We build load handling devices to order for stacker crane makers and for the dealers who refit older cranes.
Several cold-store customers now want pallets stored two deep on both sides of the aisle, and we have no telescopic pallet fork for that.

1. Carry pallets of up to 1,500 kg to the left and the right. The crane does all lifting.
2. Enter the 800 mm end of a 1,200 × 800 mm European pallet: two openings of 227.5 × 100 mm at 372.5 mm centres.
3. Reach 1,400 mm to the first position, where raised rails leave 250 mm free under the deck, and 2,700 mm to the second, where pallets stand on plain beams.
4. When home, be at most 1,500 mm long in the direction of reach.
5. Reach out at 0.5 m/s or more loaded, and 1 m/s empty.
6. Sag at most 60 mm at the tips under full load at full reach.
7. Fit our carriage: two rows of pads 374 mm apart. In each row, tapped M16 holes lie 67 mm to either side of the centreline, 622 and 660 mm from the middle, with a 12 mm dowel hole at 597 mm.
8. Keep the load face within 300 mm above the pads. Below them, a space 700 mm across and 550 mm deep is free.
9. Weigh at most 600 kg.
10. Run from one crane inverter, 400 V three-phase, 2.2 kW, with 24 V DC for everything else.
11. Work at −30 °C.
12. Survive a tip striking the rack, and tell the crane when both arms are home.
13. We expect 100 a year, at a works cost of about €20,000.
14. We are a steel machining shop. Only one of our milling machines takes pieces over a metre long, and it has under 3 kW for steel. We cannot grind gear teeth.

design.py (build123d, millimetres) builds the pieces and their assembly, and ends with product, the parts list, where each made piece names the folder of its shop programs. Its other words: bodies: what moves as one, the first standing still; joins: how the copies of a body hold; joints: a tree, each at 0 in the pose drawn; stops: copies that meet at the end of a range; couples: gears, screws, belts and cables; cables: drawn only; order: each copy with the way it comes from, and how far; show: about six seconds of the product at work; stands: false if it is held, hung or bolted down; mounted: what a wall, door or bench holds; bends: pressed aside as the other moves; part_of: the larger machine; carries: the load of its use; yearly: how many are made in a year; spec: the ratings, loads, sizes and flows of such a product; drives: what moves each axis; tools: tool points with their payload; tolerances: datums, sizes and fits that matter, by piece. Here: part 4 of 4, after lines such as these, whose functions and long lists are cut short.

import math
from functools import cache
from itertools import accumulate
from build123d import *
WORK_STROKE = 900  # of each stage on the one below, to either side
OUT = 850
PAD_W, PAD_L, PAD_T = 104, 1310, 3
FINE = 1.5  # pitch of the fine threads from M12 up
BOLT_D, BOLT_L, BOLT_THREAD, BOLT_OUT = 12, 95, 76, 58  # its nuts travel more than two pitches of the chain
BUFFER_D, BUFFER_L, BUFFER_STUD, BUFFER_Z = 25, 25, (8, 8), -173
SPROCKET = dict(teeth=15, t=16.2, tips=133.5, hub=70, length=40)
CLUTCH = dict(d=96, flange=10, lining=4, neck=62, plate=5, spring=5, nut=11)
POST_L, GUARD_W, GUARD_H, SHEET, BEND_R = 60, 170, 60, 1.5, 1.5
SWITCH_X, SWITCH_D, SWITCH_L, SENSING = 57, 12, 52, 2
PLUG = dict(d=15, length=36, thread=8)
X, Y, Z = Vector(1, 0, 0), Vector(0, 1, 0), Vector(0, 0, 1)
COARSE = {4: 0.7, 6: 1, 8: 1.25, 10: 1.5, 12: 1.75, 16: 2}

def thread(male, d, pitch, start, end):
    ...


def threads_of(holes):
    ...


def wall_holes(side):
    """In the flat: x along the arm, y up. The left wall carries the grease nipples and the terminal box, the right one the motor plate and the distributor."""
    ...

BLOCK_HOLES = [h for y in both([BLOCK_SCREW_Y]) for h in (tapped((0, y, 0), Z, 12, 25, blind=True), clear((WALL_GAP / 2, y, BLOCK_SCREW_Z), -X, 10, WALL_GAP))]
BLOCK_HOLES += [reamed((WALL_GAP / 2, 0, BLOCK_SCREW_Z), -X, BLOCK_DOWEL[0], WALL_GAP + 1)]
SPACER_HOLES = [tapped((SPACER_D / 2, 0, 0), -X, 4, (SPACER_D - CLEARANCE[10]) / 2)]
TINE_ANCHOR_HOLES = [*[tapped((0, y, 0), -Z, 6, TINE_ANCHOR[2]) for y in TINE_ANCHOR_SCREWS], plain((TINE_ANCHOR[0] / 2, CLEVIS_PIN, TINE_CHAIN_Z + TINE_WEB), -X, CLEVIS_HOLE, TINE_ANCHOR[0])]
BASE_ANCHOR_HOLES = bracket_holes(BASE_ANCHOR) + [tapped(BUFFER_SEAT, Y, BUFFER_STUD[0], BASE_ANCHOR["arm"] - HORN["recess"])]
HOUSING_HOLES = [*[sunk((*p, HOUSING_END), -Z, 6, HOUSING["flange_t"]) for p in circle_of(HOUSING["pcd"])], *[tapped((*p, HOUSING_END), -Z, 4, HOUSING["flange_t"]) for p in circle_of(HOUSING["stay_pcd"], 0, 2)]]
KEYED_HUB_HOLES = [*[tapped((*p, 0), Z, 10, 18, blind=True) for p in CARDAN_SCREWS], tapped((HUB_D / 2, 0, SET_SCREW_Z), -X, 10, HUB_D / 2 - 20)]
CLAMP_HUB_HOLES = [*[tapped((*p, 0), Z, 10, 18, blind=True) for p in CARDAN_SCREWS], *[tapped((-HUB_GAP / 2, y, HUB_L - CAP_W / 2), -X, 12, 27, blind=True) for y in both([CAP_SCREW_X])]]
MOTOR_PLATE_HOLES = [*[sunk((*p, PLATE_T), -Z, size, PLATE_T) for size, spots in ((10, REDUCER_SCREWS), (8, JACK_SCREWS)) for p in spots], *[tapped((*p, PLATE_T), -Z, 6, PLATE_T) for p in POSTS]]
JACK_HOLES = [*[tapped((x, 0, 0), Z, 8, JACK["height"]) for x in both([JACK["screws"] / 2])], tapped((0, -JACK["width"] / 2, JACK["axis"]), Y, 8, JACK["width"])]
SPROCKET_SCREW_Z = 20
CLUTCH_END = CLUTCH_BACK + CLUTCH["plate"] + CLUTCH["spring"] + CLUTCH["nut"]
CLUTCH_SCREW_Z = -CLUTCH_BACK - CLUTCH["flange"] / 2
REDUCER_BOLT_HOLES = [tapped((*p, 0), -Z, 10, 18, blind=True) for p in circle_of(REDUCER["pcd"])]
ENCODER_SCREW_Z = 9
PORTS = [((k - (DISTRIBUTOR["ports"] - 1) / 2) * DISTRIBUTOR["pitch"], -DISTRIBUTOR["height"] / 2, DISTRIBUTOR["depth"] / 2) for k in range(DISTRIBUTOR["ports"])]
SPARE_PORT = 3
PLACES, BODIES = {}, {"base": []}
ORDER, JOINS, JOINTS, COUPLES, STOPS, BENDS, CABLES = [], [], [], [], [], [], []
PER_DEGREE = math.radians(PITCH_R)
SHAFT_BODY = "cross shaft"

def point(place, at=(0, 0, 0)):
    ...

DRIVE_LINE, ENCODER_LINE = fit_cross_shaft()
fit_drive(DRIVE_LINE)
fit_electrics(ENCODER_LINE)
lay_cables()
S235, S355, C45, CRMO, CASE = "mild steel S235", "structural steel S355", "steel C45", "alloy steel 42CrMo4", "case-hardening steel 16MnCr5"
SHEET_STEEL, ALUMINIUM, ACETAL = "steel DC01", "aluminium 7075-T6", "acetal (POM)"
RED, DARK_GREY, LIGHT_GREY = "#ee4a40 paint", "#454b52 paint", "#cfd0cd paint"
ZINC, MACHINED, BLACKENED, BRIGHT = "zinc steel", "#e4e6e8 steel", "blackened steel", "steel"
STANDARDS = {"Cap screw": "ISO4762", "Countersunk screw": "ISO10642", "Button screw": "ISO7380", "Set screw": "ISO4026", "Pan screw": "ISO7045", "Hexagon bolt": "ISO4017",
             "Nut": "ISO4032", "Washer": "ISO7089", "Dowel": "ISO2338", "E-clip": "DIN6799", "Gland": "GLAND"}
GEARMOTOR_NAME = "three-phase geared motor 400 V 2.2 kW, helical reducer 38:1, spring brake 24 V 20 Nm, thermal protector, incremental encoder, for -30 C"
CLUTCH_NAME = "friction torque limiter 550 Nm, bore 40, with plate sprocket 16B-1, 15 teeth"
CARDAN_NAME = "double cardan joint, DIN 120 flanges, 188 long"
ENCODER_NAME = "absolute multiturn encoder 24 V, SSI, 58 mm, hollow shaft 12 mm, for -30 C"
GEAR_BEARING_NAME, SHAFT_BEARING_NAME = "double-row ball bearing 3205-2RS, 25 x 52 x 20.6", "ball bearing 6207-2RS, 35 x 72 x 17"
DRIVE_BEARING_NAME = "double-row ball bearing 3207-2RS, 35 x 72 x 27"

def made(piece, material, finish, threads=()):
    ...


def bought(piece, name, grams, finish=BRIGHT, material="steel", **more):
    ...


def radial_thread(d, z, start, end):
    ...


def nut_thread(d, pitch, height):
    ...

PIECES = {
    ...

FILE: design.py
    **made("Pulley pin", CASE, BRIGHT),
    **made("Pulley stud", CASE, BRIGHT),
    **made("Tine anchor", C45, BLACKENED, threads_of(TINE_ANCHOR_HOLES)),
    **made("Stage anchor", CRMO, BLACKENED),
    **made("Chain bracket", C45, BLACKENED),
    **made("Base anchor", CRMO, BLACKENED, threads_of(BASE_ANCHOR_HOLES)),
    **made("Tensioner", CRMO, BLACKENED, [thread(True, BOLT_D, COARSE[BOLT_D], (0, 0, BOLT_L), (0, 0, BOLT_L - BOLT_THREAD))]),
    **made("Stop block", C45, BLACKENED),
    **made("Tine stop", C45, ZINC),
    **made("Left wall", CRMO, ZINC, threads_of(wall_holes(-1))),
    **made("Right wall", CRMO, ZINC, threads_of(wall_holes(1))),
    **made("Foot", S355, ZINC),
    **made("Foot block", S355, ZINC, threads_of(BLOCK_HOLES)),
    **made("Wall spacer", S355, ZINC, threads_of(SPACER_HOLES)),
    **made("Gear", CASE, BRIGHT),
    **made("Gear axle", C45, BRIGHT),

    **made("Axle ring", S355, BRIGHT),
    **made("Gear cover", S235, ZINC),
    **made("Drive gear", CASE, BRIGHT),
    **made("Drive shaft", CRMO, BRIGHT),
    **made("Encoder shaft", CRMO, BRIGHT),
    **made("Bearing housing", C45, BLACKENED, threads_of(HOUSING_HOLES)),
    **made("Drive housing", C45, BLACKENED),
    **made("Keyed hub", ALUMINIUM, "aluminium", threads_of(KEYED_HUB_HOLES)),
    **made("Clamp hub", ALUMINIUM, "aluminium", threads_of(CLAMP_HUB_HOLES)),
    **made("Hub cap", ALUMINIUM, "aluminium"),
    **made("Motor plate", S355, ZINC, threads_of(MOTOR_PLATE_HOLES)),
    **made("Jack block", C45, ZINC, threads_of(JACK_HOLES)),
    **made("Chain guard", SHEET_STEEL, LIGHT_GREY),
    **made("Terminal box", SHEET_STEEL, LIGHT_GREY),
    **made("Box end", SHEET_STEEL, LIGHT_GREY),
    **made("Box lid", SHEET_STEEL, LIGHT_GREY),
    **made("Lid gasket", "foam", "black rubber"),
    **made("Switch bracket", SHEET_STEEL, ZINC),
    **made("Barrier bracket", SHEET_STEEL, ZINC),
    **made("Flag", S355, ZINC),
    **made("Limit cam", S355, ZINC),
    **bought("Tine roller", "yoke track roller NATV12-PP, 12 x 32 x 15", 72),
    **bought("Spine roller", "yoke track roller NUTR17, 17 x 40 x 21", 152, BLACKENED),
    **bought("Base roller", "yoke track roller NUTR2562, 25 x 62 x 25", 450, BLACKENED),
    **bought("Gear bearing inner ring", GEAR_BEARING_NAME, 60),
    **bought("Gear bearing outer ring", GEAR_BEARING_NAME, 120),
    **bought("Shaft bearing inner ring", SHAFT_BEARING_NAME, 95),
    **bought("Shaft bearing outer ring", SHAFT_BEARING_NAME, 195),
    **bought("Drive bearing inner ring", DRIVE_BEARING_NAME, 145),
    **bought("Drive bearing outer ring", DRIVE_BEARING_NAME, 295),
    **bought("Needle bearing HK1210", "drawn cup needle bearing HK1210, 12 x 16 x 10", 5),
    **bought("Needle bearing HK4012", "drawn cup needle bearing HK4012, 40 x 47 x 12", 30),
    **bought("Circlip", "bore circlip DIN 472 52 x 2, groove 55 x 2.15", 8, BLACKENED, "spring steel", flexible=True),
    **bought("Shaft circlip 12", "shaft circlip DIN 471 12 x 1, groove 11.5 x 1.1", 0.5, BLACKENED, "spring steel", flexible=True),
    **bought("Shaft circlip 17", "shaft circlip DIN 471 17 x 1, groove 16.2 x 1.1", 0.8, BLACKENED, "spring steel", flexible=True),
    **bought("Shaft circlip 25", "shaft circlip DIN 471 25 x 1.2, groove 23.9 x 1.3", 1.8, BLACKENED, "spring steel", flexible=True),
    **bought("Grease nipple", "flush drive-in grease nipple, funnel type, 4 x 5", 0.4, "brass", "brass"),
    **bought("Buffer", "rubber stop buffer 25 x 25, one stud M8 x 8, for -30 C", 24, "black rubber", "rubber", threads=[thread(True, BUFFER_STUD[0], COARSE[8], (0, 0, 0), (0, 0, -BUFFER_STUD[1]))]),
    **bought("Leaf chain end", "leaf chain LL0822, 12.7 pitch, with its hardened, headed connecting pin", 25, BLACKENED),
    **bought("Cardan flange yoke", CARDAN_NAME, 1300, "black paint"),
    **bought("Cardan cross", CARDAN_NAME, 450, BLACKENED),
    **bought("Cardan double yoke", CARDAN_NAME, 1700, "black paint"),
    **bought("Sprocket", "sprocket 16B-1, 15 teeth, bore 35, two keyways 10", 1800, threads=radial_thread(8, SPROCKET_SCREW_Z, SPROCKET["hub"] / 2, 20.8)),
    **bought("Roller chain", "roller chain 16B-1, simplex, 34 pitches", 2300, BLACKENED),
    **bought("Clutch hub", CLUTCH_NAME, 950, BLACKENED,
             threads=radial_thread(6, CLUTCH_SCREW_Z, CLUTCH["d"] / 2, 23.3) + [thread(True, CLUTCH["neck"], FINE, (0, 0, CLUTCH_END), (0, 0, CLUTCH_END - 14))]),
    **bought("Clutch lining", CLUTCH_NAME, 35, "brown plastic", "phenolic laminate"),
    **bought("Clutch sprocket", CLUTCH_NAME, 950),
    **bought("Clutch plate", CLUTCH_NAME, 165),
    **bought("Clutch spring", CLUTCH_NAME, 95, BLACKENED, "spring steel"),
    **bought("Clutch nut", CLUTCH_NAME, 210, BLACKENED, threads=nut_thread(CLUTCH["neck"], FINE, CLUTCH["nut"])),
    **bought("Reducer case", GEARMOTOR_NAME, 5500, LIGHT_GREY, "aluminium", threads=threads_of(REDUCER_BOLT_HOLES)),
    **bought("Reducer plug", GEARMOTOR_NAME, 30, BLACKENED),
    **bought("Reducer output shaft", GEARMOTOR_NAME, 4000),
    **bought("Reducer layshaft", GEARMOTOR_NAME, 2800),
    **bought("Reducer pinion", GEARMOTOR_NAME, 100),
    **bought("Motor housing", GEARMOTOR_NAME, 6000, DARK_GREY, "aluminium"),
    **bought("Motor stator", GEARMOTOR_NAME, 10000, "copper"),
    **bought("Motor rotor", GEARMOTOR_NAME, 7500),
    **bought("Brake body", GEARMOTOR_NAME, 3600, ZINC),
    **bought("Brake disc", GEARMOTOR_NAME, 350, "aluminium", "aluminium"),
    **bought("Motor fan", GEARMOTOR_NAME, 100, "black plastic", "PP"),
    **bought("Motor encoder", GEARMOTOR_NAME, 300, "aluminium", "aluminium"),
    **bought("Fan cowl", GEARMOTOR_NAME, 1200, DARK_GREY),
    **bought("Motor terminal box", GEARMOTOR_NAME, 1100, DARK_GREY, "aluminium"),
    **bought("Rating plate", GEARMOTOR_NAME, 70, "aluminium", "aluminium"),
    **bought("Encoder body", ENCODER_NAME, 300, "aluminium", "aluminium"),
    **bought("Encoder hub", ENCODER_NAME, 60, threads=radial_thread(4, ENCODER_SCREW_Z, 13, 6)),
    **bought("Proximity switch", "inductive proximity switch M12 x 1, 24 V PNP, 4 mm range, for -30 C", 30, "nickel", "brass", threads=[thread(True, SWITCH_D, 1, (0, 0, 0), (0, 0, -SWITCH_L))]),
    **bought("Light barrier", "retro-reflective light barrier M12 x 1, 24 V PNP, polarised, for -30 C", 30, "nickel", "brass", threads=[thread(True, SWITCH_D, 1, (0, 0, 0), (0, 0, -SWITCH_L))]),
    **bought("Reflector", "self-adhesive reflector foil 9 x 20", 0.2, "white plastic", "acrylic"),
    **bought("Sensor distributor", "sensor distributor 24 V, six M12 ports, with M23 socket of 12 pins, for -30 C", 210, "black plastic", "PBT-GF30",
             threads=[thread(False, SWITCH_D, 1, port, Vector(port) + PLUG["thread"] * Y) for k, port in enumerate(PORTS) if k != SPARE_PORT]),
    **bought("Sensor plug", "moulded sensor plug M12 x 1, 3 pins, for -30 C", 12, "black plastic", "brass", threads=[thread(True, SWITCH_D, 1, (0, 0, 0), (0, 0, -PLUG["thread"]))]),
    **bought("Switch nut", "panel nut M12 x 1", 4, "nickel", "brass", threads=nut_thread(12, 1, 4)),
    **bought("Power socket", "panel socket M23, 8 pins, 630 V 28 A, thread M20 x 1.5", 60, "nickel", "brass", threads=[thread(True, 20, 1.5, (0, 0, 0), (0, 0, -9))]),
    **bought("Signal socket", "panel socket M23, 19 pins, 24 V, thread M20 x 1.5", 60, "nickel", "brass", threads=[thread(True, 20, 1.5, (0, 0, 0), (0, 0, -9))]),
    **bought("Lock nut M12", "gland lock nut M12 x 1.5", 2, "nickel", "brass", threads=nut_thread(12, FINE, 3)),
    **bought("Lock nut M16", "gland lock nut M16 x 1.5", 2.7, "nickel", "brass", threads=nut_thread(16, FINE, 3)),
    **bought("Lock nut M20", "gland lock nut M20 x 1.5", 4.5, "nickel", "brass", threads=nut_thread(20, FINE, 3)),
    **bought("Cable clip 5", "nylon loop clip for one 5 mm lead, M6", 1, "black plastic", "PA6"),
    **bought("Cable clip 15", "nylon loop clip for three 5 mm leads, M6", 2, "black plastic", "PA6"),
    **bought("Terminal strip", "screw terminal row, 8 ways, 8 mm pitch, 450 V 24 A", 17, "white plastic", "PA6"),
    **bought("Post", "steel spacer post M6 x 60, stud 10 long, 10 across flats", 40, ZINC,
             threads=[thread(True, 6, 1, (0, 0, 0), (0, 0, -10)), thread(False, 6, 1, (0, 0, POST_L), (0, 0, POST_L - 14))]),
    **bought("Key 12x8x28", "parallel key DIN6885 A 12 x 8 x 28, steel 42CrMo4", 19),
    **bought("Key 10x8x40", "parallel key DIN6885 A 10 x 8 x 40, steel C45", 24),
    **bought("Heavy washer M10", "heavy washer DIN 7349, 10.5 x 25 x 4", 12.7, ZINC),
    **bought("Flange screw M12x50", "cap screw with flange head, M12 x 50, flange 24, class 12.9", 62, BLACKENED, threads=[thread(True, 12, COARSE[12], (0, 0, -14), (0, 0, -50))]),
    # Cables, glands, sockets and all grease, that of the sealed bearings too, are bought for -30 C.
    # Cap screws are of class 12.9, countersunk screws and bolts of 10.9; they go in with threadlocker.
    "Foot bolt": {"bought": "ISO4017 M16x50", "finish": BLACKENED, "hosted": True},
    **{piece: {"bought": f"{STANDARDS[kind]} {size}"} for piece in PLACES for kind, _, size in [piece.rpartition(" ")] if kind in STANDARDS},
}
PAYLOAD = 1500
FEET = [f"Foot-{k + 1}" for k in range(len(PLACES["Foot"]))]

product = {
    "name": "Telescopic pallet fork, 1500 kg, double-deep",
    "yearly": 100,
    "pieces": PIECES,
    "bodies": BODIES,
    "joins": JOINS,
    "joints": JOINTS,  # ranges run to the hard stops; the controller keeps within the working stroke
    "stops": STOPS,  # those of stage 2 and of the tine catch their stage if a chain parts
    "bends": BENDS,
    "couples": COUPLES,
    # Loaded, at 50 Hz: 500 Nm at 38 rpm is 2.0 kW, and 0.6 m/s at the tine. Only the empty fork may run at 100 Hz, with half that torque; the clutch sets the peak.
    "drives": [{"joint": SHAFT_BODY, "by": ["Motor stator-1", "Motor rotor-1"], "rated": 500, "peak": 550, "speed": 228, "brake": True}],
    "tools": [{"on": f"Pad-{k + 1}", "at": point(place, (0, 0, PAD_T)), "payload_kg": PAYLOAD / 2} for k, place in enumerate(PLACES["Pad"])],
    # 400 V three-phase, 5 A rated and 8 A peak, from the crane's inverter behind its 10 A fuses: power socket, first strip, 10 mm cable (4 x 1.5 + 4 x 0.5 mm2, with earth), motor.
    # 24 V DC, 1.3 A, fused at 2 A, from the crane's brake contactor: the same socket and cable, the motor's terminal box, 5 mm lead, brake coil.
    # The last two cores take the motor's thermal protector to the inverter's trip input.
    # 24 V DC, 0.5 A, fused at 1 A, from the crane's controller: signal socket, two strips, and one 5 mm lead each to the motor encoder (inverter's speed input),
    #   the absolute encoder (SSI input), two centre switches and the left tine's light barrier (digital inputs).
    # 24 V DC, 0.2 A, fused at 1 A, likewise: the distributor's socket, and one plug and 5 mm lead each to two slow switches, two limit switches and the right tine's light barrier (digital inputs).
    # The crane may travel only while both centre switches and both light barriers are on. A limit switch drops the brake, and bars only its own direction.
    # The fan sits on the rotor. The stop button is the crane's: it takes the inverter's torque off and opens the brake contactor, so the brake drops.
    "cables": CABLES,
    "order": ORDER,
    # The two walls of a base are bolted up empty, reamed through both for axles, studs and dowels, and kept as a pair.
    "tolerances": {"together": [["Left wall", "Right wall"]]},
    "show": [{"move": {SHAFT_BODY: round(travel / PER_DEGREE)}, "seconds": 4.5} for travel in (OUT, OUT + WORK_STROKE)],
    # Tine, stage 2 and their fittings are 92 mm deep, and enter the 100 mm opening of a pallet (EN 13698-1) on plain beams at the second position.
    # Stage 1, 223 mm deep with its chain, enters the first position, whose pallet stands on raised rails with 250 mm free under its deck, as combination forks ask.
    # At rated load and full reach the tips sag about 47 mm, which the crane's lift of 100 to 150 mm takes up.
    "carries": [{"on": ["Pad-1", "Pad-2"], "newtons": round(9.81 * PAYLOAD)}],
    "stands": False,
    "mounted": FEET,
    "part_of": "stacker crane",
    "spec": {"grams": 515000, "volts": 400, "watts": 2200,
             "work": [{"drive": SHAFT_BODY, "by": "motor", "out": "right tine", "travel": 2 * WORK_STROKE, "newtons": 1200, "rated": 500000}],
             "loads": [{"joint": SHAFT_BODY, "newton_metres": 550}]},
}
